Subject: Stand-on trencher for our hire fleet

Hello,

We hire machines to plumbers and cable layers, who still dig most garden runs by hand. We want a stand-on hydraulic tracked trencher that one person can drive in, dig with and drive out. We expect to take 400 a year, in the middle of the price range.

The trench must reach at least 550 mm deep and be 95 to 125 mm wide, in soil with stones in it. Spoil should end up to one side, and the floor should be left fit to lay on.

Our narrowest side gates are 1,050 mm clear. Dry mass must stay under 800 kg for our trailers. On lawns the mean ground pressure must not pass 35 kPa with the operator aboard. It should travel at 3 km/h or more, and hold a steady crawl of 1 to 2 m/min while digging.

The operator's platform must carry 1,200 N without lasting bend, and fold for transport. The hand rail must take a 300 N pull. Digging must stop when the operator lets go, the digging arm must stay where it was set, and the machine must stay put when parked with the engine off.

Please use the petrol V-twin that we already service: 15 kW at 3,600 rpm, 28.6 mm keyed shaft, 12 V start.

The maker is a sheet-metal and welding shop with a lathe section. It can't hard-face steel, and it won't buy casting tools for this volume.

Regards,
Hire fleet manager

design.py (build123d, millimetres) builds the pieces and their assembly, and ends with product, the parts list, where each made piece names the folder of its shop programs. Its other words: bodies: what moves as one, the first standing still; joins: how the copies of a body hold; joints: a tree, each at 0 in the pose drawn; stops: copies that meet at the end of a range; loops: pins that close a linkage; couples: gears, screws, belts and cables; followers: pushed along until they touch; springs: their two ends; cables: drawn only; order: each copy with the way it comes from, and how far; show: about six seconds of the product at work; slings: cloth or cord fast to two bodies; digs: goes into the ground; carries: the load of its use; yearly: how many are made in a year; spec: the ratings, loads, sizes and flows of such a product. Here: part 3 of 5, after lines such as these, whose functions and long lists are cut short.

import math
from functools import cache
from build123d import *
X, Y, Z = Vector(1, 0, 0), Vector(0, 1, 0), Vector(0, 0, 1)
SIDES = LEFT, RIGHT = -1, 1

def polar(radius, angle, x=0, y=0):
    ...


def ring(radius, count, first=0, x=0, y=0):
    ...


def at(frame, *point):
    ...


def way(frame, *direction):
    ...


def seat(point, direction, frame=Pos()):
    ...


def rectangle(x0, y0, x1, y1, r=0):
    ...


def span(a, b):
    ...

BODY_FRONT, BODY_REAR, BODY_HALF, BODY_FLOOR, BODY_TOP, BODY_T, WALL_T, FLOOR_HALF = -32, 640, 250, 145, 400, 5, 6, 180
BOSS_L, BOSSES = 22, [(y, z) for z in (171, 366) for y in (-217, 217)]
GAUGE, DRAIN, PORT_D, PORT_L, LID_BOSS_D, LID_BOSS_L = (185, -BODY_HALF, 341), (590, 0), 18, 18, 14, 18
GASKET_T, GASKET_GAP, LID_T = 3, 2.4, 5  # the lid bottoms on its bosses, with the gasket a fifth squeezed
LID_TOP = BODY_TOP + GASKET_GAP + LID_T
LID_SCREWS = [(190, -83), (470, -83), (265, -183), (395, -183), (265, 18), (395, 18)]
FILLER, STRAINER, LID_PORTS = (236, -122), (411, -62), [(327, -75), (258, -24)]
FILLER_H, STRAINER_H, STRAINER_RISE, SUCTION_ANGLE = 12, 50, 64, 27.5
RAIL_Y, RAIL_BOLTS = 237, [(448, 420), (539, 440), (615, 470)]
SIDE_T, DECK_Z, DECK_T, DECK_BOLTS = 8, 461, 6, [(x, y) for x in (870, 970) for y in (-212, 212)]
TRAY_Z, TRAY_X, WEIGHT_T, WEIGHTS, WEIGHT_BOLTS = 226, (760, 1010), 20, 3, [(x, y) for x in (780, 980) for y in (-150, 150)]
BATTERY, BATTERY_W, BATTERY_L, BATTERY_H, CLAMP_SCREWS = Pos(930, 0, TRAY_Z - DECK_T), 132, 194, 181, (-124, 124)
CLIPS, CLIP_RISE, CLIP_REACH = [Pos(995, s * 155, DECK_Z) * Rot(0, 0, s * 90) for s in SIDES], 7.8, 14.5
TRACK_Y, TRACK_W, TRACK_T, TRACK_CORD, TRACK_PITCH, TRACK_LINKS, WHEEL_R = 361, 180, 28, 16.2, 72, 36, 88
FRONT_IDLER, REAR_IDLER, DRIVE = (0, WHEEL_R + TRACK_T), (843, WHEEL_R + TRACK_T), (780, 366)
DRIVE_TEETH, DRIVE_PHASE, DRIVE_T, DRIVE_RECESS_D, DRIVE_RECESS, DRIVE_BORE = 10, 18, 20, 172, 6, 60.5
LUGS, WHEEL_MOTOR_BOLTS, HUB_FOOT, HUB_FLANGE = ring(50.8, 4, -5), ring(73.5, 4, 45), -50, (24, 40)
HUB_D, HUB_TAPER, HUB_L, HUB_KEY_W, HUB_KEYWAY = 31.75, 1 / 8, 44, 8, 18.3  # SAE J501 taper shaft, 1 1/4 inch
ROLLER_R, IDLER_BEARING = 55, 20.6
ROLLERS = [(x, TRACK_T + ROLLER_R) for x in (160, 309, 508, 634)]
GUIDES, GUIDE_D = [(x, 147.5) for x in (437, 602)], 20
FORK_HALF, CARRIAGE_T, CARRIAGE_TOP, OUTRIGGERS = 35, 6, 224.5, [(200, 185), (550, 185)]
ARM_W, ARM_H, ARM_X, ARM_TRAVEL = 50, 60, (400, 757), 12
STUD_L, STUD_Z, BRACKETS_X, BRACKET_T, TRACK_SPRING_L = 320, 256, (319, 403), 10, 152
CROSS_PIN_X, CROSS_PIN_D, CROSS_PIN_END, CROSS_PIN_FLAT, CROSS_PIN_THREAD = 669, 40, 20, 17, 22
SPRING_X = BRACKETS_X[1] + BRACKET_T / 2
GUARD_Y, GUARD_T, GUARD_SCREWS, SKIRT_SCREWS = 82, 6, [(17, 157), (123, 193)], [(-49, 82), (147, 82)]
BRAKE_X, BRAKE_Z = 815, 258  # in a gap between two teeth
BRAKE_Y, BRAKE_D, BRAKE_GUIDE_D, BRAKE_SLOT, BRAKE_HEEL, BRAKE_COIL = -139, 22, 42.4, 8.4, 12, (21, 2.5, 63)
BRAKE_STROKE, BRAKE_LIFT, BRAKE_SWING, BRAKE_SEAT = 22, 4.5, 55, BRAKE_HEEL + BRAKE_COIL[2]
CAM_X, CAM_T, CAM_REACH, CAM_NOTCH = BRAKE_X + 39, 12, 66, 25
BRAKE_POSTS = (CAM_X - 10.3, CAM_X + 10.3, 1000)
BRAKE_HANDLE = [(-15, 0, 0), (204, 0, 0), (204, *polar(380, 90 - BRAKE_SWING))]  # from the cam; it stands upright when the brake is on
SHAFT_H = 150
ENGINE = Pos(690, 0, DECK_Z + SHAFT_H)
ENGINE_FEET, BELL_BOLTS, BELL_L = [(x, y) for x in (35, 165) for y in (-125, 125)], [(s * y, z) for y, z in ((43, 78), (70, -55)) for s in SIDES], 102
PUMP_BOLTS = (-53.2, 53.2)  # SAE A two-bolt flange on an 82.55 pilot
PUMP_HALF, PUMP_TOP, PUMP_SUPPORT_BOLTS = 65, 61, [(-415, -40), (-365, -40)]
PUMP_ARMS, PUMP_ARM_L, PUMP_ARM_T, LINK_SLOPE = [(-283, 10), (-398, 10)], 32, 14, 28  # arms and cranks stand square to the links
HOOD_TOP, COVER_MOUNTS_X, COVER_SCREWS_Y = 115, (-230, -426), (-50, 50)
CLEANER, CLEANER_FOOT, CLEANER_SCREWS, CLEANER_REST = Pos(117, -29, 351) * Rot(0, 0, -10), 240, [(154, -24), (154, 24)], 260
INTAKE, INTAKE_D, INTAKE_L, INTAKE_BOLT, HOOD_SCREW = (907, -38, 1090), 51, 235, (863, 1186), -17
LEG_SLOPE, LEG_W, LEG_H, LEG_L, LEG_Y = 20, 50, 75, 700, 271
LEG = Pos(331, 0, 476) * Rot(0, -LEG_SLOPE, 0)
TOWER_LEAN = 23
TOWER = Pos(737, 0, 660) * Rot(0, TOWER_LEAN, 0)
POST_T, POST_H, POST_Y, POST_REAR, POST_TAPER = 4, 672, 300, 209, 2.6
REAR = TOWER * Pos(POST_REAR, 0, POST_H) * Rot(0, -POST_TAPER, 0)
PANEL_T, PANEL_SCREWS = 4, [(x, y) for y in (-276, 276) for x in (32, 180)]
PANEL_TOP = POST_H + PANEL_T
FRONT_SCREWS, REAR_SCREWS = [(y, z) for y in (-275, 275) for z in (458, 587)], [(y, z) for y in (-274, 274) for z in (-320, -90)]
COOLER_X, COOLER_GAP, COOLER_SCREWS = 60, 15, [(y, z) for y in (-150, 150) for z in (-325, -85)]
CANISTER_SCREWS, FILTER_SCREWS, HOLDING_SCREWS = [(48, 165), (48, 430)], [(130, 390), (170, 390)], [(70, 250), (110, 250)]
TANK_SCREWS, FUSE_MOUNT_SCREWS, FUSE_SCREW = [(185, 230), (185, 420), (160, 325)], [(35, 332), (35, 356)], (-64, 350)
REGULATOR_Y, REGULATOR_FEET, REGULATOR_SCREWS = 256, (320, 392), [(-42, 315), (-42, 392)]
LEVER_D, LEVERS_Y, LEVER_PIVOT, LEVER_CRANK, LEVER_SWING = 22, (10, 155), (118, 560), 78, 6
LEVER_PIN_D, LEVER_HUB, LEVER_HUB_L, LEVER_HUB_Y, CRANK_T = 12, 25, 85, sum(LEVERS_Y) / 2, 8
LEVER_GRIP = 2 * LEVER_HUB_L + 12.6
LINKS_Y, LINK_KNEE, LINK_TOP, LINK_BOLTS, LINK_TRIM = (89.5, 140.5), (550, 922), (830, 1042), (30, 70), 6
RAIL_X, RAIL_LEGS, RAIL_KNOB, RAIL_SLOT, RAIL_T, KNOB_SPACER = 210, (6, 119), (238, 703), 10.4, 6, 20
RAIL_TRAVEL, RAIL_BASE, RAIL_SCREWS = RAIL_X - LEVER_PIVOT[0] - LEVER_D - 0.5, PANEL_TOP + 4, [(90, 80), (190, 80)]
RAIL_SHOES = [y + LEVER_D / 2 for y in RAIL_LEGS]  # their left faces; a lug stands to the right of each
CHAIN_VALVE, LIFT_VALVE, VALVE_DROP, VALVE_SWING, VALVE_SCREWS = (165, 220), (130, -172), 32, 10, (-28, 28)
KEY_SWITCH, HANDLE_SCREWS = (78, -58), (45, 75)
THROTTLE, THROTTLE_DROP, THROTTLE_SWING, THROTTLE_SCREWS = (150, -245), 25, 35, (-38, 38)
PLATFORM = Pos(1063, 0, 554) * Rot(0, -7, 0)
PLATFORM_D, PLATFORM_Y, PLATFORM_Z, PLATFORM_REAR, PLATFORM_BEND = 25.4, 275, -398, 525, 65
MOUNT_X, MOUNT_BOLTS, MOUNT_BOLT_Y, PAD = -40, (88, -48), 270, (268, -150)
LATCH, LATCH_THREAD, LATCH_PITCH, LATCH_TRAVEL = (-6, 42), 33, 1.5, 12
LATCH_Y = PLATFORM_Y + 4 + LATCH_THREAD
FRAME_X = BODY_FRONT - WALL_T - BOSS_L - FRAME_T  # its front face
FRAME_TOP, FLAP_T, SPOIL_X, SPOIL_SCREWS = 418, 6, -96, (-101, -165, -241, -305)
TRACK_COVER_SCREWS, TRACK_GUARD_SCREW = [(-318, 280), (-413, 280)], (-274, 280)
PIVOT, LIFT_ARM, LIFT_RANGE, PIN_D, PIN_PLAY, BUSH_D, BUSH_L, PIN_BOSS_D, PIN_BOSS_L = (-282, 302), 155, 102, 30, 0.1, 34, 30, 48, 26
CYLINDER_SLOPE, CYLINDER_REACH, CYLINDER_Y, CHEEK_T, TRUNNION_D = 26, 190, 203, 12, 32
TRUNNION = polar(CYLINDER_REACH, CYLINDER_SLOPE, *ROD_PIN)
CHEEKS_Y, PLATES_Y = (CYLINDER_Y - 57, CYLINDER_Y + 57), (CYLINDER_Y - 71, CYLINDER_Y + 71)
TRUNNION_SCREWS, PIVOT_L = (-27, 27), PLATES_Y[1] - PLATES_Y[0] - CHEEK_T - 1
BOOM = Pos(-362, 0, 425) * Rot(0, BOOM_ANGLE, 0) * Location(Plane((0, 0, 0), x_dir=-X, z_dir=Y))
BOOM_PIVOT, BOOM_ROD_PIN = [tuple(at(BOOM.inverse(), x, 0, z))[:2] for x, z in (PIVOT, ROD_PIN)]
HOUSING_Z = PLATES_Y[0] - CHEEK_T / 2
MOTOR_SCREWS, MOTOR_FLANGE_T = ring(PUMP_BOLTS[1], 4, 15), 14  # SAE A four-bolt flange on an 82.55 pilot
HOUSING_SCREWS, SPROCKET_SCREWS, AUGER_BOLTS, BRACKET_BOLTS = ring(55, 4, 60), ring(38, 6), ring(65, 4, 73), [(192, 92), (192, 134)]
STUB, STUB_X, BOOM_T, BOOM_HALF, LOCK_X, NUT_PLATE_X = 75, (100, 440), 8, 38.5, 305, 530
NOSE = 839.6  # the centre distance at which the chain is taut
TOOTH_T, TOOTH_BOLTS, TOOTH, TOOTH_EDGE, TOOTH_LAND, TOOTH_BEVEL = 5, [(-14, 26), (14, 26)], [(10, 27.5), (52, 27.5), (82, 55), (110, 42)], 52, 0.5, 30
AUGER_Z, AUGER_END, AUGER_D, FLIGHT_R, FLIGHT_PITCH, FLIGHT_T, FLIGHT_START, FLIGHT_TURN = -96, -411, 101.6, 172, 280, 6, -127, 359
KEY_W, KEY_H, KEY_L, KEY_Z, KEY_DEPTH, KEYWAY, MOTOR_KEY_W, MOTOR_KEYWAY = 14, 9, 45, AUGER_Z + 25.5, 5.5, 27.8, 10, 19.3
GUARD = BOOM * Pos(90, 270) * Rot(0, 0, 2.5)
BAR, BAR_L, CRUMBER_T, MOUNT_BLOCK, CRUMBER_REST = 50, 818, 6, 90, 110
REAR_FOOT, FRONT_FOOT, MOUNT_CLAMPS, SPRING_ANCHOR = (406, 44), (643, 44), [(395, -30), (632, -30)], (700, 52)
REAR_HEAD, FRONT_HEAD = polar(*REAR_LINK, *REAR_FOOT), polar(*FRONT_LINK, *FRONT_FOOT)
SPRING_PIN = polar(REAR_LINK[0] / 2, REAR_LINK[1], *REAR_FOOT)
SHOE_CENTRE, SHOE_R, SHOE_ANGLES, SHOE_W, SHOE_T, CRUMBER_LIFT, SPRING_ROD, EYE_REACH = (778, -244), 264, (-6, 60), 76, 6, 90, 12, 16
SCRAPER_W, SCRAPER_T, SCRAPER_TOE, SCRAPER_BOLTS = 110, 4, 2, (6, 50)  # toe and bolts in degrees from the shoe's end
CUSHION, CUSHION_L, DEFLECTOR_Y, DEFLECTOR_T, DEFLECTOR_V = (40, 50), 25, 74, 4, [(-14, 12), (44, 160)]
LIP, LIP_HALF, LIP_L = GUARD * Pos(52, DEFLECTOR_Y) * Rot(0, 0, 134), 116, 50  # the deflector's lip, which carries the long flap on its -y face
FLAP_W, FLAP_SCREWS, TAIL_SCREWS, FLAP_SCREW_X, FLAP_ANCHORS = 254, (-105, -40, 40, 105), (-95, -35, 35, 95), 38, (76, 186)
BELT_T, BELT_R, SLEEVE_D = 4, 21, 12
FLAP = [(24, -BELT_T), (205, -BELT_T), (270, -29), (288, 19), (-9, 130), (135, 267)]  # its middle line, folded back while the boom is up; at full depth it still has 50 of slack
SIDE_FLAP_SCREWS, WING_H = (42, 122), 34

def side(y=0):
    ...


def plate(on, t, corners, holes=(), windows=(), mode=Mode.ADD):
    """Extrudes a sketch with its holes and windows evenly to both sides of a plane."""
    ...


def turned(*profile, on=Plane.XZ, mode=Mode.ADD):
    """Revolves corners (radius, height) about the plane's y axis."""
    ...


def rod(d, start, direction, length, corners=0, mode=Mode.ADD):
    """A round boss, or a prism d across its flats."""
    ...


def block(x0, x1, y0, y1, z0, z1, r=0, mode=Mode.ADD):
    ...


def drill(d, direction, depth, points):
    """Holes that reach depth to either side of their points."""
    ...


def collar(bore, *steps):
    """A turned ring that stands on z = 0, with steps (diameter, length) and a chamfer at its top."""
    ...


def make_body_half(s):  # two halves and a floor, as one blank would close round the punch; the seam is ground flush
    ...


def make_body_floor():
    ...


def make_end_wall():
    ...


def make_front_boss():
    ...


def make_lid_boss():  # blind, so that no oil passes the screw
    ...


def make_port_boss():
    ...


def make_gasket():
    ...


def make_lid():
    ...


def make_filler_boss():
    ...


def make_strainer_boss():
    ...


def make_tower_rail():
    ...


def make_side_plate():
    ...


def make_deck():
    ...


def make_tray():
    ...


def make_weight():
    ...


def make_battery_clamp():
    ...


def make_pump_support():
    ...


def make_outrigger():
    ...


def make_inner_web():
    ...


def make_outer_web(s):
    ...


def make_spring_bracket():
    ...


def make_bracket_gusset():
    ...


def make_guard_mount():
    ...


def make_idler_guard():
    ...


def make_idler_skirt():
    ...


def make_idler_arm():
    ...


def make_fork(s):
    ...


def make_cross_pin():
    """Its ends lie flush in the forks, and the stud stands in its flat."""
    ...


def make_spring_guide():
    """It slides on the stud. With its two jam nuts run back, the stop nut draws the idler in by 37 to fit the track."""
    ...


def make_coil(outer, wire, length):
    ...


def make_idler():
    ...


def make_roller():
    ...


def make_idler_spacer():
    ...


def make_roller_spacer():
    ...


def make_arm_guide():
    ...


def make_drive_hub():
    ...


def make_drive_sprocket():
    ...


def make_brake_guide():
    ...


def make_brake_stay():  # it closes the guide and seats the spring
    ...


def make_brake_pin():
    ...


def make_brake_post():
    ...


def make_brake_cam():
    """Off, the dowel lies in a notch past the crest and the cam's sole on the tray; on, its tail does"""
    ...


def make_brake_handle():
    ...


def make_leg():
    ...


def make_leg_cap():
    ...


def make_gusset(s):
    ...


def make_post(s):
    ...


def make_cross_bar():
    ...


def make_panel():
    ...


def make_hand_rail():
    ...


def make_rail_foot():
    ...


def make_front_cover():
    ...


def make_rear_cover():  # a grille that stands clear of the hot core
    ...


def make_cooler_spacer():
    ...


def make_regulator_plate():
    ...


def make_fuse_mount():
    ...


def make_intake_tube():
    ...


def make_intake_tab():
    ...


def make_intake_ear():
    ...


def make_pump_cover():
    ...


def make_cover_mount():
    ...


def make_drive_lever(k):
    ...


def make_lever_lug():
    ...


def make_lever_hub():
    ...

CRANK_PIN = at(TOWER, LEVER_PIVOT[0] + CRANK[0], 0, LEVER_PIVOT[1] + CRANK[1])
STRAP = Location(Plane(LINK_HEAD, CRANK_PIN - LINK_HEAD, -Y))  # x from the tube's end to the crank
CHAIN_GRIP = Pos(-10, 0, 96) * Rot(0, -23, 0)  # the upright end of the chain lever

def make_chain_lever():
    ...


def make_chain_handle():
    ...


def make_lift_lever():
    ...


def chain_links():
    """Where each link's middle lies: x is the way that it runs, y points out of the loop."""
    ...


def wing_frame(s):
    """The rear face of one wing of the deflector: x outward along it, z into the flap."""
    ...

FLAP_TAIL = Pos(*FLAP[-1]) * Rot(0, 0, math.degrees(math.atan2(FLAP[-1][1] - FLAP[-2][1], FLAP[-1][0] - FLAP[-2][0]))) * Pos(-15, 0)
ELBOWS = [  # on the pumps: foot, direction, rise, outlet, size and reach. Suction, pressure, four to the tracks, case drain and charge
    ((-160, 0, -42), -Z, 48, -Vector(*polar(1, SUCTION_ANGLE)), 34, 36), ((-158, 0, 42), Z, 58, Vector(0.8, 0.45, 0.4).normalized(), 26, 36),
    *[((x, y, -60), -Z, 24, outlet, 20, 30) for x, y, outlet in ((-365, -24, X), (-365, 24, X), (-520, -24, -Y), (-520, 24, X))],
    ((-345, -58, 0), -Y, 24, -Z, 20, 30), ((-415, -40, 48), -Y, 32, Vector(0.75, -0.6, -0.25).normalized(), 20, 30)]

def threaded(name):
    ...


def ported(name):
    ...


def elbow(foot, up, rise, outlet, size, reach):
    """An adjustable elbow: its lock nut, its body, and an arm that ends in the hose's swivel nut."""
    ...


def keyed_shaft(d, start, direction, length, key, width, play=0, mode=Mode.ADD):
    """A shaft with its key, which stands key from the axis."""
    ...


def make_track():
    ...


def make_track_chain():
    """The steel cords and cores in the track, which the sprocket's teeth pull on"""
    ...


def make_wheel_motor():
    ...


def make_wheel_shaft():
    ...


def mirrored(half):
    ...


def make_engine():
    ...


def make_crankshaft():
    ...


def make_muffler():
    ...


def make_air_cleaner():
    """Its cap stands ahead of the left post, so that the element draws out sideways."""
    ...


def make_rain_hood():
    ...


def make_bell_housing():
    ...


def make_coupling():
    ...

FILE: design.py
def make_pumps():
    face = -BELL_L
    with BuildPart() as pumps:
        rod(82.5, (face, 0, 0), X, 6)
        plate(Plane.YZ.offset(face - 7), 14, [(0, -92, 18), (62, 0, 50), (0, 92, 18), (-62, 0, 50)], [(0, z, 11) for z in PUMP_BOLTS])
        plate(Plane.YZ.offset(-150), 68, mirrored([(26, -42), (48, -20), (48, 20), (26, 42)]))  # gear pump
        plate(Plane.YZ.offset(-193), 18, rectangle(-56, -52, 56, 52, 14))
        plate(Plane.YZ.offset(-221), 38, rectangle(-54, -54, 54, 54, 38))
        for x in (-240, -390):  # the two piston pumps: flange, barrel, ribbed band and end cap
            rod(116, (x, 0, 0), -X, 14)
            rod(100, (x, 0, 0), -X, 92)
            block(x - 92, x - 14, 20, PUMP_HALF, -52, 40)
            block(x - 56, x - 14, -34, 34, 20, PUMP_TOP)
            plate(Plane.YZ.offset(x - 121), 58, [(-58, -60, 8), (PUMP_HALF, -60, 8), (PUMP_HALF, PUMP_TOP, 8), (-58, PUMP_TOP, 20)])
            for z in (-45, -22, 22):
                block(x - 120, x - 94, -66, -56, z - 4, z + 4)
            for z in (-36, 32):
                rod(20, (x - 136, -56, z), -Y, 12, 6)
        block(-490, -455, -34, 34, 20, PUMP_TOP)
        rod(64, (-540, 0, 0), -X, 12)
        for y, z in ring(46, 4, 45):
            rod(14, (-540, y, z), -X, 8, 6)
        for fitting in ELBOWS:
            elbow(*fitting)
        ported("Pumps")
        rod(16, (face + 6, 0, 0), -X, 20, mode=Mode.SUBTRACT)
        rod(24.2, (face - 14, 0, 0), -X, 20, mode=Mode.SUBTRACT)
        for x, z in PUMP_ARMS:
            rod(14.1, (x, PUMP_HALF, z), -Y, 50, mode=Mode.SUBTRACT)
        threaded("Pumps")
    return pumps.part


def make_pump_shaft():
    with BuildPart() as shaft:
        rod(15.9, (-90, 0, 0), -X, 45.9)
        rod(24, (-116.1, 0, 0), -X, 19.8)
        keyed_shaft(15.9, (-90, 0, 0), X, 30, 10, 4)
    return shaft.part


def make_pump_arm():
    with BuildPart() as arm:
        plate(Plane.XY.offset(-PUMP_ARM_T / 2), PUMP_ARM_T, rectangle(-14, -14, PUMP_ARM_L + 12, 14, 11))
        rod(14, (0, 0, 0), -Z, 68)
        threaded("Pump arm")
    return arm.part


def make_valve():
    with BuildPart() as valve:  # from the rocker's pivot
        block(-26, 26, -38, 38, -135, -15, 6)
        for s in SIDES:
            block(-16, 16, s * 14, s * 38, -15, VALVE_DROP)
        ported("Valve")
        rod(30, (0, 0, -135), -Z, 28)  # centring spring
        drill(10.1, Y, 20, [(0, 0, 0)])
        threaded("Valve")
    return valve.part


def make_valve_rocker():
    with BuildPart() as rocker:
        block(-18.3, 18.3, -13.8, 13.8, -12, 12)
        rod(10, (0, -19.8, 0), Y, 39.6)
        threaded("Valve rocker")
    return rocker.part


def make_cooler():
    with BuildPart() as cooler:
        block(COOLER_X - 48, COOLER_X, -170, 170, -340, -70, 4)
        turned((0, 0), (125, 0), (125, 22), (118, 22), (118, 6), (45, 6), (45, 42), (0, 42), on=Plane((COOLER_X - 48, -45, -208), Y, Z))
        for r in (62, 80, 98):
            turned(*rectangle(r, 6, r + 4, 22), on=Plane((COOLER_X - 48, -45, -208), Y, Z))
        ported("Cooler")
        threaded("Cooler")
    return cooler.part


def make_filter():
    with BuildPart() as oil_filter:
        block(105, 195, POST_T - POST_Y, -205, 370, 410, 8)
        turned((0, 235), (42, 235, 12), (42, 370), (0, 370), on=Plane((150, -250, 0), X, -Y))
        ported("Filter")
        threaded("Filter")
    return oil_filter.part


def make_holding_valve():
    with BuildPart() as valve:
        block(50, 130, POST_Y - POST_T - 38, POST_Y - POST_T, 222, 280, 3)
        ported("Holding valve")
        threaded("Holding valve")
    return valve.part


def make_fuel_tank():  # its top is level and its neck upright, though the post leans
    top = Pos(142, POST_Y + 55, 460) * Rot(0, -TOWER_LEAN, 0)
    with BuildPart() as tank:
        plate(side(top.position.Y), 110, [(142, 155, 20), (at(top, 270).X, 155, 30), (at(top, 270).X, at(top, 270).Z, 20), (142, top.position.Z, 20)])
        fillet(tank.faces().sort_by(Axis.Y)[-1].edges(), 15)
        rod(62, at(top, 195, 0, -5), way(top, Z), 45, 12)
        ported("Fuel tank")
        threaded("Fuel tank")
    return tank.part


def make_battery():
    with BuildPart() as battery:  # size U1
        block(-BATTERY_W / 2, BATTERY_W / 2, -BATTERY_L / 2, BATTERY_L / 2, 0, BATTERY_H, 5)
        for s in SIDES:
            rod(16, (42, s * 70, BATTERY_H), Z, 12)
    return battery.part


def make_battery_terminal():
    with BuildPart() as terminal:
        block(-15, 15, -22, 22, 0, 18, 6)
        rod(16, (0, 0, 0), Z, 12, mode=Mode.SUBTRACT)
    return terminal.part


def make_cable_clip():
    with BuildPart() as clip:
        rod(2 * CLIP_RISE, (0, -7.5, CLIP_RISE), Y, 15)
        block(0, 22, -7.5, 7.5, 0, 2)
        drill(10, Y, 8, [(0, 0, CLIP_RISE)])
        drill(6.4, Z, 2, [(CLIP_REACH, 0, 0)])
    return clip.part


def make_regulator():
    with BuildPart() as regulator:
        block(-60, -14, REGULATOR_Y + 1.5, REGULATOR_Y + 17, 307, 402, 4)
        for x in range(-56, -18, 9):
            block(x, x + 3, REGULATOR_Y + 17, REGULATOR_Y + 24, 311, 398)
        threaded("Regulator")
    return regulator.part


def make_fuse_box():
    with BuildPart() as box:
        block(-76, -30, POST_Y + 3, POST_Y + 28, 334, 374, 4)
        threaded("Fuse box")
    return box.part


def make_key_switch():
    with BuildPart() as switch:
        turned((0, -45), (15, -45), (15, -PANEL_T), (11, -PANEL_T), (11, 8), (9, 9), (0, 9))
        block(-4, 4, -1, 1, -10, 9, mode=Mode.SUBTRACT)
    return switch.part


def make_switch_nut():
    with BuildPart() as nut:
        hexagon(27, 6)
        threaded("Switch nut")
    return nut.part


def make_canister():
    x, y = 88, -POST_Y - 36
    with BuildPart() as canister:
        turned((0, 171), (31, 171), (31, 395), (35, 395), (35, 425), (29, 436), (29, 484, 6), (0, 484), on=Plane((x, y, 0), X, -Y))
        for (u, z), top in zip(CANISTER_SCREWS, (195, 442)):
            plate(side(-POST_Y - 2), 4, rectangle(u - 12, top - 45, x + 10, top, 5), [(u, z, 6.6)])
            block(x - 14, x + 10, y, -POST_Y - 4, max(top - 45, 171), min(top, 425))
    return canister.part

def make_strainer():
    with BuildPart() as strainer:
        rod(30, (0, 0, -285), Z, 250)
        rod(33, (0, 0, -35), Z, 35)
        rod(60, (0, 0, 0), Z, 5)
        rod(50, (0, 0, 5), Z, 12, 6)
        elbow((0, 0, 17), Z, STRAINER_RISE - 17, X, 36, 40)
    return strainer.part


def make_fitting(hexagon, stem, rise, dip=0, angled=False):
    """A gauge, or a hose tail with a tube that ends under the oil: its thread points down from z = 0."""
    with BuildPart() as fitting:
        rod(PORT_D, (0, 0, 0), -Z, BODY_T + PORT_L)
        rod(hexagon, (0, 0, 0), Z, 8, 6)
        turned((0, 8), (stem / 2, 8), (stem / 2, 8 + rise, min(rise, stem) / 8), (0, 8 + rise))
        if dip:
            rod(hexagon + 6, (0, 0, 0), Z, 2)
            rod(15, (0, 0, 0), -Z, dip)
            drill(12, Z, dip, [(0, 0, 0)])
        if angled:
            elbow((0, 0, 8), Z, rise - stem / 2, X, stem, 30)
    return fitting.part


def make_plug(d, length, rim, height, key):
    with BuildPart() as plug:
        turned((0, -length), (d / 2, -length), (d / 2, 0), (rim / 2, 0), (rim / 2, height, 1.5), (0, height))
        rod(key, (0, 0, height), -Z, 8, 6, Mode.SUBTRACT)
    return plug.part


def make_ball_knob(name, d, height):
    with BuildPart() as knob:
        with Locations((0, 0, height - d / 2)):
            Sphere(d / 2)
        split(bisect_by=Plane.XY)
        threaded(name)
    return knob.part


def make_star_knob():
    with BuildPart() as knob:
        rod(22, (0, 0, 0), Z, 14)
        plate(Plane.XY.offset(21), 14, [(*polar(r, 30 * k), 5) for k, r in enumerate((26, 16) * 6)])
        threaded("Star knob")
    return knob.part


def make_throttle_body():
    ends = [at(Rot(0, 0, -s * THROTTLE_SWING), s * 6, y) for s in SIDES for y in (0, 50)[::s]]
    with BuildPart() as body:  # from the lever's pivot
        plate(side(), 20, [(-46, THROTTLE_DROP), (-46, 4, 6), (-18, -24, 10), (18, -24, 10), (46, 4, 6), (46, THROTTLE_DROP)], [(0, 0, 8.1)])
        plate(side(), 4.2, [(p.X, p.Y) for p in ends], mode=Mode.SUBTRACT)
        drill(28.4, Y, 2.1, [(0, 0, 0)])
        rod(10, (0, 0, -22), -Z, 16, 6)
        threaded("Throttle body")
    return body.part


def make_throttle_lever():
    with BuildPart() as lever:
        block(-6, 6, -2, 2, 0, 82)
        for d, z, width in ((28, 0, 4), (8, 0, 20), (32, 82, 12)):
            rod(d, (0, -width / 2, z), Y, width)
    return lever.part


def make_latch_body():
    with BuildPart() as body:
        rod(20, (0, 0, 0), -Z, LATCH_THREAD)
        rod(22, (0, 0, 0), Z, 10, 6)
        drill(12.06, Z, LATCH_THREAD, [(0, 0, 0)])
    return body.part


def make_latch_pin():  # drawn back, in its rest position
    knob = 10.3 + LATCH_TRAVEL
    with BuildPart() as pin:
        turned((0, -LATCH_THREAD), (5, -LATCH_THREAD), (6, 1 - LATCH_THREAD), (6, knob), (10, knob), (10, knob + 12), (16.5, knob + 18, 3), (16.5, knob + 32, 8), (0, knob + 32))
    return pin.part


def make_stop_pad():
    with BuildPart() as pad:
        collar(0, (40, -MOUNT_X))
        rod(8, (0, 0, 0), -Z, 23)
    return pad.part


@cache
def make_ring(bore, outside, width):
    with BuildPart() as washer:
        turned(*rectangle(bore / 2, 0, outside / 2, width))
    return washer.part


def make_boom_cushion():
    with BuildPart() as cushion:
        rod(76.2, (0, 0, 0), X, NUT_PLATE_X - 40 - STUB_X[1])
    return cushion.part


def make_stud(d, length):
    with BuildPart() as stud:
        rod(d, (0, 0, 0), -Z, length)
    return stud.part


def make_key():
    with BuildPart() as key:
        plate(Plane.YZ.offset(KEY_H / 2), KEY_H, rectangle(-KEY_W / 2, -KEY_L / 2, KEY_W / 2, KEY_L / 2, KEY_W / 2))
    return key.part


HEXAGONS = {6: (10, 4, 5.2), 8: (13, 5.3, 6.8), 10: (16, 6.4, 8.4), 12: (18, 7.5, 10.8), 16: (24, 10, 14.8), 20: (30, 12.5, 18), 24: (36, 15, 21.5)}  # flats, head, nut
FLANGED = {6: (10, 6.6, 14.2), 8: (13, 8.1, 18), 10: (15, 9.2, 22.3), 12: (16, 11.5, 26.6), 16: (21, 14.4, 35)}  # flats, head, flange


def hexagon(flats, height):
    rod(flats, (0, 0, 0), Z, height, 6)
    turned((flats / 2, height), (flats * 0.6, height), (flats * 0.6, height - flats * 0.08), mode=Mode.SUBTRACT)


@cache
def make_screw(kind, d, length):
    with BuildPart() as screw:
        if kind == "flange":
            flats, head, rim = FLANGED[d]
            hexagon(flats, head)
            turned((0, 0), (rim / 2, 0), (rim / 2, 0.16 * d), (flats / 2 - 0.1, 0.32 * d), (0, 0.32 * d))
        elif kind == "ISO4017":
            hexagon(*HEXAGONS[d][:2])
        elif kind == "ISO10642":
            turned((0, 0), (1.12 * d, 0), (0, -1.12 * d))
        elif kind == "ISO4026":
            pass
        else:
            heads = {"ISO7380": [(5.25, 0), (5.25, 0.6), (4, 2.5, 3), (2.2, 3.3)], "TAPPING": [(4, 0), (4, 3.1, 1.5)], "ISO4762": [(0.75 * d, 0), (0.75 * d, d, 1)],
                     "shoulder": [(5, 0), (5, 10), (8, 10), (8, 17, 1)]}
            turned((0, 0), *heads[kind], (0, heads[kind][-1][1]))
        turned((0, -length), (d / 2 - 0.6, -length), (d / 2, 0.6 - length), (d / 2, 0), (0, 0))
        if kind not in ("flange", "ISO4017"):
            rod(0.55 * d, (0, 0, screw.part.bounding_box().max.Z), -Z, 0.4 * d, 6, Mode.SUBTRACT)
    return screw.part


@cache
def make_nut(d, kind="lock"):
    flats, _, height = HEXAGONS[d]
    with BuildPart() as nut:
        hexagon(flats, d / 2 if kind == "thin" else height)
        if kind == "lock":
            turned((0, height), (0.47 * flats, height), (0.4 * flats, height + 0.3 * d), (0, height + 0.3 * d))
        drill(d, Z, 2 * d, [(0, 0, 0)])
    return nut.part


# ---- Where things stand

CARRIAGES = [Pos(0, s * TRACK_Y, 0) for s in SIDES]
HUBS = [Pos(DRIVE[0], s * TRACK_Y, DRIVE[1]) * Rot(90, 0, 0) * Rot(0, 90 + 90 * s, 0) for s in SIDES]  # z outward from the sprocket's middle
IDLERS = [seat((x, s * TRACK_Y, z), Y * -s) for s in SIDES for x, z in (FRONT_IDLER, REAR_IDLER)]  # their open sides inward
WHEELS = [seat((x, s * TRACK_Y, z), Y * s) for s in SIDES for x, z in ROLLERS]
SPOOLS = [seat((x, s * TRACK_Y, z), Y * s) for s in SIDES for x, z in GUIDES]
STUDS = [seat((0, s * TRACK_Y, STUD_Z), X) for s in SIDES]  # z is the machine's x
BRAKE = Pos(BRAKE_X, BRAKE_Y, BRAKE_Z) * Rot(90, 0, 0)
BRAKE_PIVOT = Pos(CAM_X, BRAKE_Y - CAM_REACH, BRAKE_Z)
BRAKE_TIP = BRAKE_PIVOT * span(*BRAKE_HANDLE[:0:-1]) * Rot(180, 0, 0)
PLUNGER, TERMINALS = seat((LATCH[0], LATCH_Y, LATCH[1]), Y, PLATFORM), [BATTERY * Pos(42, s * 70, BATTERY_H) for s in SIDES]
PORT_BOSSES = [*[seat((*p, LID_TOP - LID_T), -Z) for p in LID_PORTS], seat(GAUGE, Y) * Pos(0, 0, BODY_T), seat((*DRAIN, BODY_FLOOR), -Z)]
SUCTION, TAILS = Pos(*STRAINER, LID_TOP + STRAINER_H) * Rot(0, 0, SUCTION_ANGLE), [Pos(*p, LID_TOP) * Rot(0, 0, -75) for p in LID_PORTS]
PUMP_NUTS = [seat((-BELL_L - 14, 0, z), -X, ENGINE) for z in PUMP_BOLTS]
VALVES = [TOWER * Pos(x, y, POST_H - VALVE_DROP) for x, y in (CHAIN_VALVE, LIFT_VALVE)]
LEVERS = [TOWER * Pos(LEVER_PIVOT[0], y, LEVER_PIVOT[1]) for y in LEVERS_Y]
LEVER_AXLE, STRAPS = seat((LEVER_PIVOT[0], LEVER_HUB_Y, LEVER_PIVOT[1]), Y, TOWER), [Pos(0, y, 0) * STRAP for y in LINKS_Y]
RAIL_CLAMP, THROTTLE_PIVOT = seat((RAIL_KNOB[0], 0, RAIL_KNOB[1]), Y, TOWER), TOWER * Pos(*THROTTLE, POST_H - THROTTLE_DROP)
LIFT_PINS = [BOOM * Pos(*p, PLATES_Y[1] + (CHEEK_T + PIN_BOSS_L) / 2) * Rot(0, 0, 90) for p in (BOOM_PIVOT, BOOM_ROD_PIN)]
PIVOT_TUBE = Pos(PIVOT[0], PLATES_Y[0] + CHEEK_T / 2 + 0.5, PIVOT[1]) * Rot(-90, 0, 0) * Rot(0, 0, 120)
ARMS = [ENGINE * Pos(x, y - 3.25, z) * Rot(-90, 0, 0) * Rot(0, 0, -LINK_SLOPE - 90) for (x, z), y in zip(PUMP_ARMS, LINKS_Y)]
STATIONS = [BOOM * place for place in chain_links()[1::2]]
SHIFT = 2 * TOOTH[0][1]  # from one side of the chain to the other. Left and right in turn: two cups flare out, two in, then two straight teeth
TEETH = {"Left tooth": [(k, SHIFT * (k % 2)) for k in range(len(STATIONS)) if k % 6 in (0, 3)], "Right tooth": [(k, SHIFT * (k % 2 - 1)) for k in range(len(STATIONS)) if k % 6 in (1, 2)],
         "Straight tooth": [(k, SHIFT * (k % 2 - 0.5)) for k in range(len(STATIONS)) if k % 6 in (4, 5)]}
NOSE_AXLE, SHOE = BOOM * Pos(NOSE, 0), GUARD * Pos(*SHOE_CENTRE) * Rot(0, 0, SHOE_ANGLES[0])
WINGS = [GUARD * wing_frame(s) * Pos(sum(SIDE_FLAP_SCREWS) / 2, 0) * Rot(0, 0, 90 - 90 * way(wing_frame(s), Y).Y) * Pos(0, -24) for s in SIDES]
FLAP_FACE, TAIL = LIP * Pos(0, FLAP[0][1] - BELT_T / 2), LIP * FLAP_TAIL * Pos(0, -BELT_T / 2)
CRUMBER_Z = (BAR + CRUMBER_T) / 2
LINK_Z = CRUMBER_Z + CRUMBER_T + 0.25
CRUMBER_EYES = [GUARD * Location(Plane(a, Vector(b) - Vector(a), Z)) for a, b in ((SPRING_PIN, SPRING_ANCHOR), (SPRING_ANCHOR, SPRING_PIN))]
FLAP_EYES = [FLAP_FACE * Location(Plane((x, -7, 0), X * -s, Y)) for s, x in zip(SIDES, FLAP_ANCHORS)]
CRUMBER_SPRING, FLAP_SPRING = [at(eye, EYE_REACH + 1.8) for eye in CRUMBER_EYES], [at(eye, EYE_REACH + 1) for eye in FLAP_EYES]  # the hooks bear on the edges of the holes
TRACK_COIL, CRUMBER_COIL, FLAP_COIL = (60, 12, TRACK_SPRING_L), (40, 4, math.dist(*CRUMBER_SPRING)), (13, 1.6, math.dist(*FLAP_SPRING))  # outside, wire, fitted length
FLIP = Rot(180, 0, 0)


def facing(frames, z):
    """Two seats on each frame, z to either side of it, that face inward."""
    return [frame * turn * Pos(0, 0, -z) for frame in frames for turn in (FLIP, Pos())]


def both_sides(frame, y, points):
    return [seat((x, s * y, z), Y * s, frame) for s in SIDES for x, z in points]


def on(frame, z, points):
    return [frame * Pos(*p, z) for p in points]


WEB_FACE = FORK_HALF + CARRIAGE_T
SCREWS = {  # kind, thread, length, grip to the lock nut (0: none, and it is set with thread locker), seats
    "Lid screw": ("flange", 6, 12, 0, on(Pos(), LID_TOP, LID_SCREWS)),
    "Weight bolt": ("flange", 10, 80, DECK_T + WEIGHTS * WEIGHT_T, [p * FLIP for p in on(Pos(), TRAY_Z - DECK_T - WEIGHTS * WEIGHT_T, WEIGHT_BOLTS)]),
    "Clamp screw": ("flange", 6, 10, 0, on(BATTERY, DECK_T + 3, [(0, y) for y in CLAMP_SCREWS])),
    "Clip bolt": ("ISO4017", 6, 16, DECK_T + 2, [clip * Pos(CLIP_REACH, 0, 2) for clip in CLIPS]),
    "Idler axle": ("flange", 16, 110, 2 * WEB_FACE, [p * FLIP * Pos(0, 0, WEB_FACE) for p in IDLERS]),
    "Roller axle": ("flange", 12, 100, 2 * WEB_FACE, [p * Pos(0, 0, WEB_FACE) for p in WHEELS + SPOOLS]),
    "Wheel motor bolt": ("flange", 12, 25, 0, [p for hub in HUBS for p in on(hub, BODY_HALF + SIDE_T - TRACK_Y, WHEEL_MOTOR_BOLTS)]),
    "Lug bolt": ("ISO4017", 12, 50, DRIVE_T / 2 - DRIVE_RECESS - HUB_FOOT - HUB_FLANGE[0], [p * FLIP for hub in HUBS for p in on(hub, HUB_FOOT + HUB_FLANGE[0], LUGS)]),
    "Idler guard screw": ("flange", 6, 16, 0, both_sides(Pos(), TRACK_Y + GUARD_Y + GUARD_T, GUARD_SCREWS)),
    "Skirt screw": ("flange", 6, 12, 0, [p * FLIP for p in both_sides(Pos(), TRACK_Y + GUARD_Y - FLAP_T, SKIRT_SCREWS)]),
    "Rail bolt": ("flange", 10, 25, 12, both_sides(Pos(), RAIL_Y + 9, RAIL_BOLTS)),
    "Deck bolt": ("flange", 10, 25, 12, on(Pos(), DECK_Z + 6, DECK_BOLTS)),
    "Engine bolt": ("flange", 10, 25, 0, [seat((x, y, -SHAFT_H - DECK_T), -Z, ENGINE) for x, y in ENGINE_FEET]),
    "Bell bolt": ("flange", 10, 30, 0, [seat((-12, *p), -X, ENGINE) for p in BELL_BOLTS]),
    "Support bolt": ("flange", 10, 25, 0, [seat((x, PUMP_HALF + 8, z), Y, ENGINE) for x, z in PUMP_SUPPORT_BOLTS]),
    "Cleaner screw": ("flange", 8, 20, 0, on(ENGINE, CLEANER_FOOT + 8, CLEANER_SCREWS)),
    "Cover mount screw": ("flange", 8, 16, 0, on(ENGINE, PUMP_TOP + 4, [(x - 45, y) for x in COVER_MOUNTS_X for y in (-22, 22)])),
    "Pump cover screw": ("flange", 6, 16, 7, on(ENGINE, HOOD_TOP, [(x, y) for x in COVER_MOUNTS_X for y in COVER_SCREWS_Y])),
    "Foot screw": ("ISO7380", 6, 20, 4 + PANEL_T + POST_T, on(TOWER, PANEL_TOP + 4, PANEL_SCREWS[:2])),
    "Panel screw": ("ISO7380", 6, 16, PANEL_T + POST_T, on(TOWER, PANEL_TOP, PANEL_SCREWS[2:])),
    "Valve screw": ("ISO7380", 6, 12, 0, [valve * Pos(0, y, VALVE_DROP + PANEL_T) for valve in VALVES for y in VALVE_SCREWS]),
    "Throttle screw": ("ISO7380", 6, 12, 0, on(THROTTLE_PIVOT, THROTTLE_DROP + PANEL_T, [(x, 0) for x in THROTTLE_SCREWS])),
    "Rail bracket screw": ("ISO7380", 6, 16, PANEL_T + 4, on(TOWER, RAIL_BASE, RAIL_SCREWS)),
    "Creep bolt": ("ISO4017", 10, 180, 0, [RAIL_CLAMP * Pos(0, 0, RAIL_SHOES[0] - KNOB_SPACER) * FLIP]),
    "Chain lever screw": ("ISO4017", 10, 20, 0, [VALVES[0] * Pos(0, 0, 18)]),
    "Handle screw": ("ISO7380", 6, 12, 0, [seat((9, 0, z), X, VALVES[0] * CHAIN_GRIP) for z in HANDLE_SCREWS]),
    "Trim bolt": ("flange", 8, 25, 12, [strap * Pos(x, 0, -3) * FLIP for strap in STRAPS for x in LINK_BOLTS]),
    "Crank screw": ("shoulder", 8, 13, 0, [seat(CRANK_PIN + Y * (y - 9.25), Y) for y in LINKS_Y]),
    "Link screw": ("shoulder", 8, 13, 0, [arm * Pos(PUMP_ARM_L, 0) for arm in ARMS]),
    "Front cover screw": ("ISO7380", 6, 16, POST_T + 2, [seat((-2, *p), -X, TOWER) for p in FRONT_SCREWS]),
    "Intake bolt": ("ISO4017", 8, 20, 8, [seat((INTAKE_BOLT[0], INTAKE[1] - 6, INTAKE_BOLT[1]), -Y)]),
    "Hood screw": ("TAPPING", 4.2, 9.5, 0, [seat((30, 0, INTAKE_L + HOOD_SCREW), X, Pos(INTAKE))]),
    "Rear cover screw": ("flange", 6, 16, POST_T + 2, [seat((2, *p), X, REAR) for p in REAR_SCREWS]),
    "Cooler screw": ("flange", 6, 25, 0, [seat((COOLER_X + COOLER_GAP + 2, *p), X, REAR) for p in COOLER_SCREWS]),

    "Canister screw": ("flange", 6, 16, POST_T + 4, [seat((x, -POST_Y - 4, z), -Y, TOWER) for x, z in CANISTER_SCREWS]),
    "Filter screw": ("ISO4017", 8, 16, 0, [seat((x, -POST_Y, z), -Y, TOWER) for x, z in FILTER_SCREWS]),
    "Holding screw": ("flange", 8, 16, 0, [seat((x, POST_Y, z), Y, TOWER) for x, z in HOLDING_SCREWS]),
    "Tank screw": ("flange", 8, 16, 0, [seat((x, POST_Y - POST_T, z), -Y, TOWER) for x, z in TANK_SCREWS]),
    "Bracket screw": ("flange", 6, 16, POST_T + 3, [seat((-3, 278, z), -X, TOWER) for z in REGULATOR_FEET] + [seat((x, POST_Y + 3, z), Y, TOWER) for x, z in FUSE_MOUNT_SCREWS]),
    "Electrics screw": ("flange", 6, 12, 0, [seat((x, REGULATOR_Y - 1.5, z), -Y, TOWER) for x, z in REGULATOR_SCREWS] + [seat((FUSE_SCREW[0], POST_Y, FUSE_SCREW[1]), -Y, TOWER)]),
    "Mount bolt": ("flange", 10, 25, 12, [seat((MOUNT_X, s * MOUNT_BOLT_Y, z), X, PLATFORM) for s in SIDES for z in MOUNT_BOLTS]),
    "Platform bolt": ("flange", 12, 50, POST_Y - PLATFORM_Y + 3.5, both_sides(PLATFORM, POST_Y, [(0, 0)])),
    "Frame bolt": ("flange", 16, 30, 0, [seat((FRAME_X - 4 * (p == BOSSES[0]), *p), -X) for p in BOSSES]),
    "Track cover screw": ("flange", 8, 12, 0, [seat((FRAME_X - 3, *p), -X) for p in TRACK_COVER_SCREWS] + [seat((FRAME_X - 4, *TRACK_GUARD_SCREW), -X)]),
    "Spoil flap screw": ("ISO4017", 6, 20, 0, on(Pos(), FRAME_TOP + FLAP_T + 4, [(SPOIL_X, y) for y in SPOIL_SCREWS])),
    "Trunnion screw": ("ISO4017", 8, 16, 0, [seat((TRUNNION[0], y + s * 12, TRUNNION[1] + d), Y * s) for s, y in zip(SIDES, CHEEKS_Y) for d in TRUNNION_SCREWS]),
    "Pin bolt": ("ISO4017", 8, 60, PIN_BOSS_D, [seat((PIN_BOSS_D / 2, 0, 0), X, pin) for pin in LIFT_PINS]),
    "Housing screw": ("ISO10642", 10, 30, 0, on(BOOM, HOUSING_Z + CHEEK_T - 0.3, HOUSING_SCREWS)),
    "Motor screw": ("ISO4762", 12, 25, 0, on(BOOM, HOUSING_Z + CHEEK_T + MOTOR_FLANGE_T, MOTOR_SCREWS)),
    "Sprocket screw": ("ISO4017", 10, 50, 0, [p * FLIP for p in on(BOOM, -26, SPROCKET_SCREWS)]),
    "Keeper screw": ("ISO4017", 12, 25, 0, [BOOM * Pos(0, 0, AUGER_Z - 6) * FLIP]),
    "Auger bolt": ("ISO4017", 12, 45, 24, on(BOOM, AUGER_Z + 12, AUGER_BOLTS)),
    "Cap screw": ("ISO4017", 12, 30, 0, [BOOM * Pos(0, 0, AUGER_END - 13) * FLIP]),
    "Nose bolt": ("ISO4017", 20, 35, 0, [p * FLIP for p in facing([NOSE_AXLE], BOOM_HALF)]),
    "Tension screw": ("ISO4017", 20, 110, 0, [seat((NUT_PLATE_X + 90, 0, 0), X, BOOM)]),
    "Lock screw": ("ISO4026", 12, 16, 0, [BOOM * Pos(LOCK_X, 0, -STUB / 2 - 16) * FLIP]),
    "Tooth bolt": ("ISO4017", 10, 70, 55, [station * Pos(*p, -30 + TOOTH_T * (k % 2)) * FLIP for k, station in enumerate(STATIONS) for p in TOOTH_BOLTS]),
    "Guard bolt": ("flange", 16, 50, CHEEK_T + 15, on(BOOM, PLATES_Y[1] + CHEEK_T / 2, BRACKET_BOLTS)),
    "Cushion bolt": ("ISO4017", 8, 75, BAR + 12, on(GUARD, BAR / 2 + 6, [CUSHION])),
    "Side flap screw": ("flange", 6, 25, 4 + FLAP_T + DEFLECTOR_T, [wing * Pos(d, 0, FLAP_T + 4) for wing in WINGS for d in (-40, 40)]),
    "Holder screw": ("ISO4017", 6, 25, 4 + BELT_T + DEFLECTOR_T, [seat((FLAP_SCREW_X, -4, z), -Y, FLAP_FACE) for z in FLAP_SCREWS]),
    "Tail bolt": ("ISO4017", 6, 20, BELT_T + 7, [seat((0, -4, z), -Y, TAIL) for z in TAIL_SCREWS]),
    "Holder post": ("ISO4017", 8, 20, 8, [FLAP_EYES[0] * Pos(0, 0, -1) * FLIP]),
    "Spring post": ("ISO4017", 8, 25, BELT_T + 10, [FLAP_EYES[1] * Pos(0, 0, -1) * FLIP]),
    "Crumber bolt": ("ISO4017", 10, 75, BAR + 2 * CRUMBER_T, [p * FLIP for p in on(GUARD, -BAR / 2 - CRUMBER_T, MOUNT_CLAMPS)]),
    "Scraper bolt": ("ISO4017", 8, 20, SHOE_T + SCRAPER_T + 0.1, [seat((SHOE_R - SHOE_T - SCRAPER_T - 0.1, 0, 0), -X, SHOE * Rot(0, 0, a)) for a in SCRAPER_BOLTS]),
    "Crumber screw": ("shoulder", 8, 13, 0, [p * FLIP for p in facing(on(GUARD, 0, [REAR_FOOT, FRONT_FOOT, REAR_HEAD, FRONT_HEAD]), BAR / 2 + CRUMBER_T)]),
}


def screws(name):
    kind, d, length, _, seats = SCREWS[name]
    return [place * make_screw(kind, d, length) for place in seats]


def nuts(name):
    _, d, _, grip, seats = SCREWS[name]
    return [place * Pos(0, 0, -grip) * FLIP * make_nut(d) for place in seats]


if __name__ == "__main__":
    assembly = Compound(children=[
        make_body_half(LEFT),  # Left body half-1
        make_body_half(RIGHT),  # Right body half-1
        make_body_floor(),  # Body floor-1
        *[Pos(x, 0, 0) * make_end_wall() for x in (BODY_FRONT - WALL_T / 2, BODY_REAR + WALL_T / 2)],  # End wall
        *[seat((BODY_FRONT - WALL_T, *p), -X) * make_front_boss() for p in BOSSES],  # Front boss
        *[Pos(0, s * RAIL_Y, 0) * make_tower_rail() for s in SIDES],  # Tower rail
        *[Pos(0, s * (BODY_HALF + SIDE_T / 2), 0) * make_side_plate() for s in SIDES],  # Side plate
        Pos(0, 0, DECK_Z - DECK_T / 2) * make_deck(),  # Engine deck-1
        Pos(0, 0, TRAY_Z - DECK_T / 2) * make_tray(),  # Battery tray-1
        ENGINE * Pos(0, PUMP_HALF + 4, 0) * make_pump_support(),  # Pump support-1
        *[p * make_lid_boss() for p in on(Pos(), BODY_TOP + GASKET_GAP - LID_BOSS_L, LID_SCREWS)],  # Lid boss
        *[p * make_port_boss() for p in PORT_BOSSES],  # Port boss
        PORT_BOSSES[3] * Pos(0, 0, PORT_L) * make_plug(PORT_D, 12, 23, 4, 8),  # Drain plug-1
        Pos(0, 0, BODY_TOP + GASKET_T / 2) * make_gasket(),  # Lid gasket-1
        Pos(0, 0, LID_TOP - LID_T / 2) * make_lid(),  # Tank lid-1
        Pos(*FILLER, LID_TOP) * make_filler_boss(),  # Filler boss-1
        Pos(*STRAINER, LID_TOP) * make_strainer_boss(),  # Strainer boss-1
        Pos(*FILLER, LID_TOP + FILLER_H) * make_plug(27, FILLER_H, 38, 4, 12),  # Filler plug-1
        SUCTION * make_strainer(),  # Strainer-1
        TAILS[0] * make_fitting(24, 16, 42, 160),  # Hose tail-1
        TAILS[1] * make_fitting(22, 18, 24, 160, angled=True),  # Return elbow-1
        seat(GAUGE, -Y) * make_fitting(26, 20, 14),  # Sight gauge-1
        *[Pos(0, 0, TRAY_Z - DECK_T - WEIGHT_T * (k + 0.5)) * make_weight() for k in range(WEIGHTS)],  # Weight
        BATTERY * make_battery(),  # Battery-1
        *[BATTERY * Rot(0, 0, a) * make_battery_clamp() for a in (180, 0)],  # Battery clamp
        TERMINALS[0] * make_battery_terminal(),  # Plus terminal-1
        TERMINALS[1] * make_battery_terminal(),  # Minus terminal-1
        *[p * make_cable_clip() for p in CLIPS],  # Cable clip

        *[p * make_outrigger() for p in both_sides(Pos(), BODY_HALF + SIDE_T, OUTRIGGERS)],  # Outrigger
        *[p * Pos(0, -s * (FORK_HALF + CARRIAGE_T / 2), 0) * make_inner_web() for s, p in zip(SIDES, CARRIAGES)],  # Inner web
        CARRIAGES[0] * make_outer_web(LEFT),  # Left outer web-1
        CARRIAGES[1] * make_outer_web(RIGHT),  # Right outer web-1
        *[p * Pos(x, 0, 0) * make_spring_bracket() for p in CARRIAGES for x in BRACKETS_X],  # Spring bracket
        *[p * Pos(0, -s * (FORK_HALF - CARRIAGE_T / 2), 0) * make_bracket_gusset() for s, p in zip(SIDES, CARRIAGES)],  # Bracket gusset
        *[Location(Plane(a.position, b.position - a.position, Y * s)) * make_guard_mount() for s in SIDES for a, b in [both_sides(Pos(), TRACK_Y + WEB_FACE, GUARD_SCREWS)[s + 1:s + 3]]],  # Guard mount
        *[p * Pos(0, s * (GUARD_Y + GUARD_T / 2), 0) * make_idler_guard() for s, p in zip(SIDES, CARRIAGES)],  # Idler guard
        *[p * Pos(0, s * (GUARD_Y - FLAP_T / 2), 0) * make_idler_skirt() for s, p in zip(SIDES, CARRIAGES)],  # Idler skirt
        *[p * make_idler() for p in IDLERS],  # Idler
        *[p * Pos(0, 0, -IDLER_BEARING / 2) * make_ring(25, 33.6, IDLER_BEARING) for p in IDLERS],  # Idler bearing inner
        *[p * Pos(0, 0, -IDLER_BEARING / 2) * make_ring(33.8, 52, IDLER_BEARING) for p in IDLERS],  # Idler bearing outer
        *[p * Pos(0, 0, IDLER_BEARING / 2 + 0.1) * make_ring(45.6, 55, 2) for p in IDLERS],  # Idler circlip
        *[p * make_idler_spacer() for p in facing(IDLERS, FORK_HALF)],  # Idler spacer
        *[p * make_roller() for p in WHEELS],  # Roller
        *[p * Pos(0, 0, -7.5) * make_ring(25, 33.6, 15) for p in WHEELS],  # Roller bearing inner
        *[p * Pos(0, 0, -7.5) * make_ring(33.8, 52, 15) for p in WHEELS],  # Roller bearing outer
        *[p * Pos(0, 0, 7.6) * make_ring(45.6, 55, 2) for p in WHEELS],  # Roller circlip
        *[p * make_roller_spacer() for p in facing(WHEELS, FORK_HALF)],  # Roller spacer
        *[p * make_arm_guide() for p in facing(SPOOLS, FORK_HALF)],  # Arm guide
        *[p * Pos(ARM_X[0], 0, GUIDES[0][1] + (GUIDE_D + ARM_H) / 2) * make_idler_arm() for p in CARRIAGES],  # Idler arm
        *[p * make_fork(LEFT) for p in CARRIAGES],  # Left fork
        *[p * make_fork(RIGHT) for p in CARRIAGES],  # Right fork
        *[p * Pos(CROSS_PIN_X, 0, STUD_Z) * Rot(90, 0, 0) * make_cross_pin() for p in CARRIAGES],  # Cross pin
        *[p * Pos(0, 0, CROSS_PIN_X - CROSS_PIN_FLAT + CROSS_PIN_THREAD - 2) * make_stud(16, STUD_L) for p in STUDS],  # Tension stud
        *[p * Pos(0, 0, SPRING_X + TRACK_SPRING_L + z) * make_nut(16, "thin") for p in STUDS for z in (6, 14)],  # Jam nut
        *[p * Pos(0, 0, SPRING_X + TRACK_SPRING_L + 6) * FLIP * make_spring_guide() for p in STUDS],  # Spring guide
        *[p * Pos(0, 0, SPRING_X) * make_coil(*TRACK_COIL) for p in STUDS],  # Track spring
        *[p * Pos(0, 0, SPRING_X - BRACKET_T) * FLIP * make_nut(16) for p in STUDS],  # Stop nut
        *[p * Pos(0, 0, BODY_HALF - TRACK_Y) * make_wheel_motor() for p in HUBS],  # Wheel motor
        *[p * Pos(0, 0, BODY_HALF - TRACK_Y) * make_wheel_shaft() for p in HUBS],  # Wheel motor shaft
        *[p * Pos(0, 0, HUB_FOOT) * make_drive_hub() for p in HUBS],  # Drive hub
        *[p * Pos(0, 0, HUB_FOOT + HUB_L + 2) * make_ring(25, 44, 4) for p in HUBS],  # Hub washer
        *[p * Pos(0, 0, HUB_FOOT + HUB_L + 6) * make_nut(24) for p in HUBS],  # Hub nut
        *[p * make_drive_sprocket() for p in HUBS],  # Track sprocket
        *[p * make_track() for p in CARRIAGES],  # Track
        *[p * make_track_chain() for p in CARRIAGES],  # Track chain
        BRAKE * make_brake_guide(),  # Brake guide-1
        Pos(0, BRAKE_Y + BRAKE_SEAT + 4, 0) * make_brake_stay(),  # Brake stay-1
        BRAKE * Pos(0, 0, -BRAKE_SEAT) * make_coil(*BRAKE_COIL),  # Brake spring-1
        BRAKE * make_brake_pin(),  # Brake pin-1
        seat((-10, 0, 0), X, BRAKE) * make_ring(5, 8, 60),  # Brake dowel-1
        *[Pos(x, BRAKE_Y - CAM_REACH, BRAKE_Z) * make_brake_post() for x in BRAKE_POSTS],  # Brake post
        BRAKE_PIVOT * make_brake_cam(),  # Brake cam-1
        BRAKE_PIVOT * Pos(0, 0, -16) * make_ring(3, 5, 32),  # Cam pin-1
        BRAKE_PIVOT * make_brake_handle(),  # Brake handle-1
        BRAKE_TIP * Pos(0, 0, 15) * make_stud(10, 30),  # Knob stud-1
        BRAKE_TIP * make_ball_knob("Brake knob", 40, 37),  # Brake knob-1

        ENGINE * make_engine(),  # Engine-1
        ENGINE * make_crankshaft(),  # Crankshaft-1
        ENGINE * make_muffler(),  # Muffler-1
        ENGINE * make_air_cleaner(),  # Air cleaner-1
        ENGINE * make_coupling(),  # Coupling-1
        ENGINE * make_bell_housing(),  # Bell housing-1
        ENGINE * make_pumps(),  # Pumps-1

        ENGINE * make_pump_shaft(),  # Pump shaft-1
        *[p * make_pump_arm() for p in ARMS],  # Pump arm
        *[ENGINE * Pos(x, 0, 0) * make_cover_mount() for x in COVER_MOUNTS_X],  # Cover mount
        ENGINE * make_pump_cover(),  # Pump cover-1
        Pos(INTAKE) * make_intake_tube(),  # Intake tube-1
        Pos(INTAKE) * Pos(0, 0, INTAKE_L) * make_rain_hood(),  # Rain hood-1
        Pos(0, INTAKE[1] - 4, 0) * make_intake_tab(),  # Intake tab-1
        Pos(INTAKE_BOLT[0], INTAKE[1], INTAKE_BOLT[1]) * make_intake_ear(),  # Intake ear-1

        make_gusset(LEFT),  # Left gusset-1
        make_gusset(RIGHT),  # Right gusset-1
        *[LEG * Pos(0, s * LEG_Y, 0) * make_leg() for s in SIDES],  # Leg
        *[LEG * Pos(0, s * LEG_Y, 0) * Rot(0, -45, 0) * make_leg_cap() for s in SIDES],  # Leg cap
        TOWER * make_post(LEFT),  # Left post-1
        TOWER * make_post(RIGHT),  # Right post-1
        TOWER * Pos(23, 0, 626) * make_cross_bar(),  # Cross bar-1
        TOWER * make_panel(),  # Panel-1
        TOWER * Pos(0, 0, PANEL_TOP) * make_rail_foot(),  # Rail foot-1
        TOWER * make_hand_rail(),  # Hand rail-1
        TOWER * make_front_cover(),  # Front cover-1
        REAR * make_rear_cover(),  # Rear cover-1
        *[seat((COOLER_X, *p), X, REAR) * make_cooler_spacer() for p in COOLER_SCREWS],  # Cooler spacer
        REAR * make_cooler(),  # Cooler-1
        TOWER * make_filter(),  # Filter-1
        TOWER * make_holding_valve(),  # Holding valve-1
        TOWER * make_fuel_tank(),  # Fuel tank-1
        TOWER * make_canister(),  # Manual canister-1
        TOWER * make_regulator_plate(),  # Regulator plate-1
        TOWER * make_regulator(),  # Regulator-1
        TOWER * make_fuse_mount(),  # Fuse mount-1
        TOWER * make_fuse_box(),  # Fuse box-1
        TOWER * Pos(*KEY_SWITCH, PANEL_TOP) * make_key_switch(),  # Key switch-1
        TOWER * Pos(*KEY_SWITCH, PANEL_TOP) * make_switch_nut(),  # Switch nut-1
        *[p * make_valve() for p in VALVES],  # Valve
        *[p * make_valve_rocker() for p in VALVES],  # Valve rocker
        VALVES[0] * make_chain_lever(),  # Chain lever-1
        VALVES[0] * CHAIN_GRIP * make_chain_handle(),  # Chain handle-1
        VALVES[1] * make_lift_lever(),  # Lift lever-1
        VALVES[1] * Pos(0, 0, 12) * make_nut(10, "thin"),  # Lever nut-1
        VALVES[1] * Pos(0, 0, 116) * make_ball_knob("Ball knob", 32, 29),  # Ball knob-1
        *[TOWER * Pos(LEVER_PIVOT[0], LEVER_HUB_Y + s * (LEVER_GRIP / 2 - 3), LEVER_PIVOT[1]) * make_lever_lug() for s in SIDES],  # Lever lug
        TOWER * make_drive_lever(0),  # Left drive lever-1
        TOWER * make_drive_lever(1),  # Right drive lever-1
        *[TOWER * Pos(LEVER_PIVOT[0], LEVER_HUB_Y + s * (LEVER_HUB_L / 2 + 0.1), LEVER_PIVOT[1]) * make_lever_hub() for s in SIDES],  # Lever hub
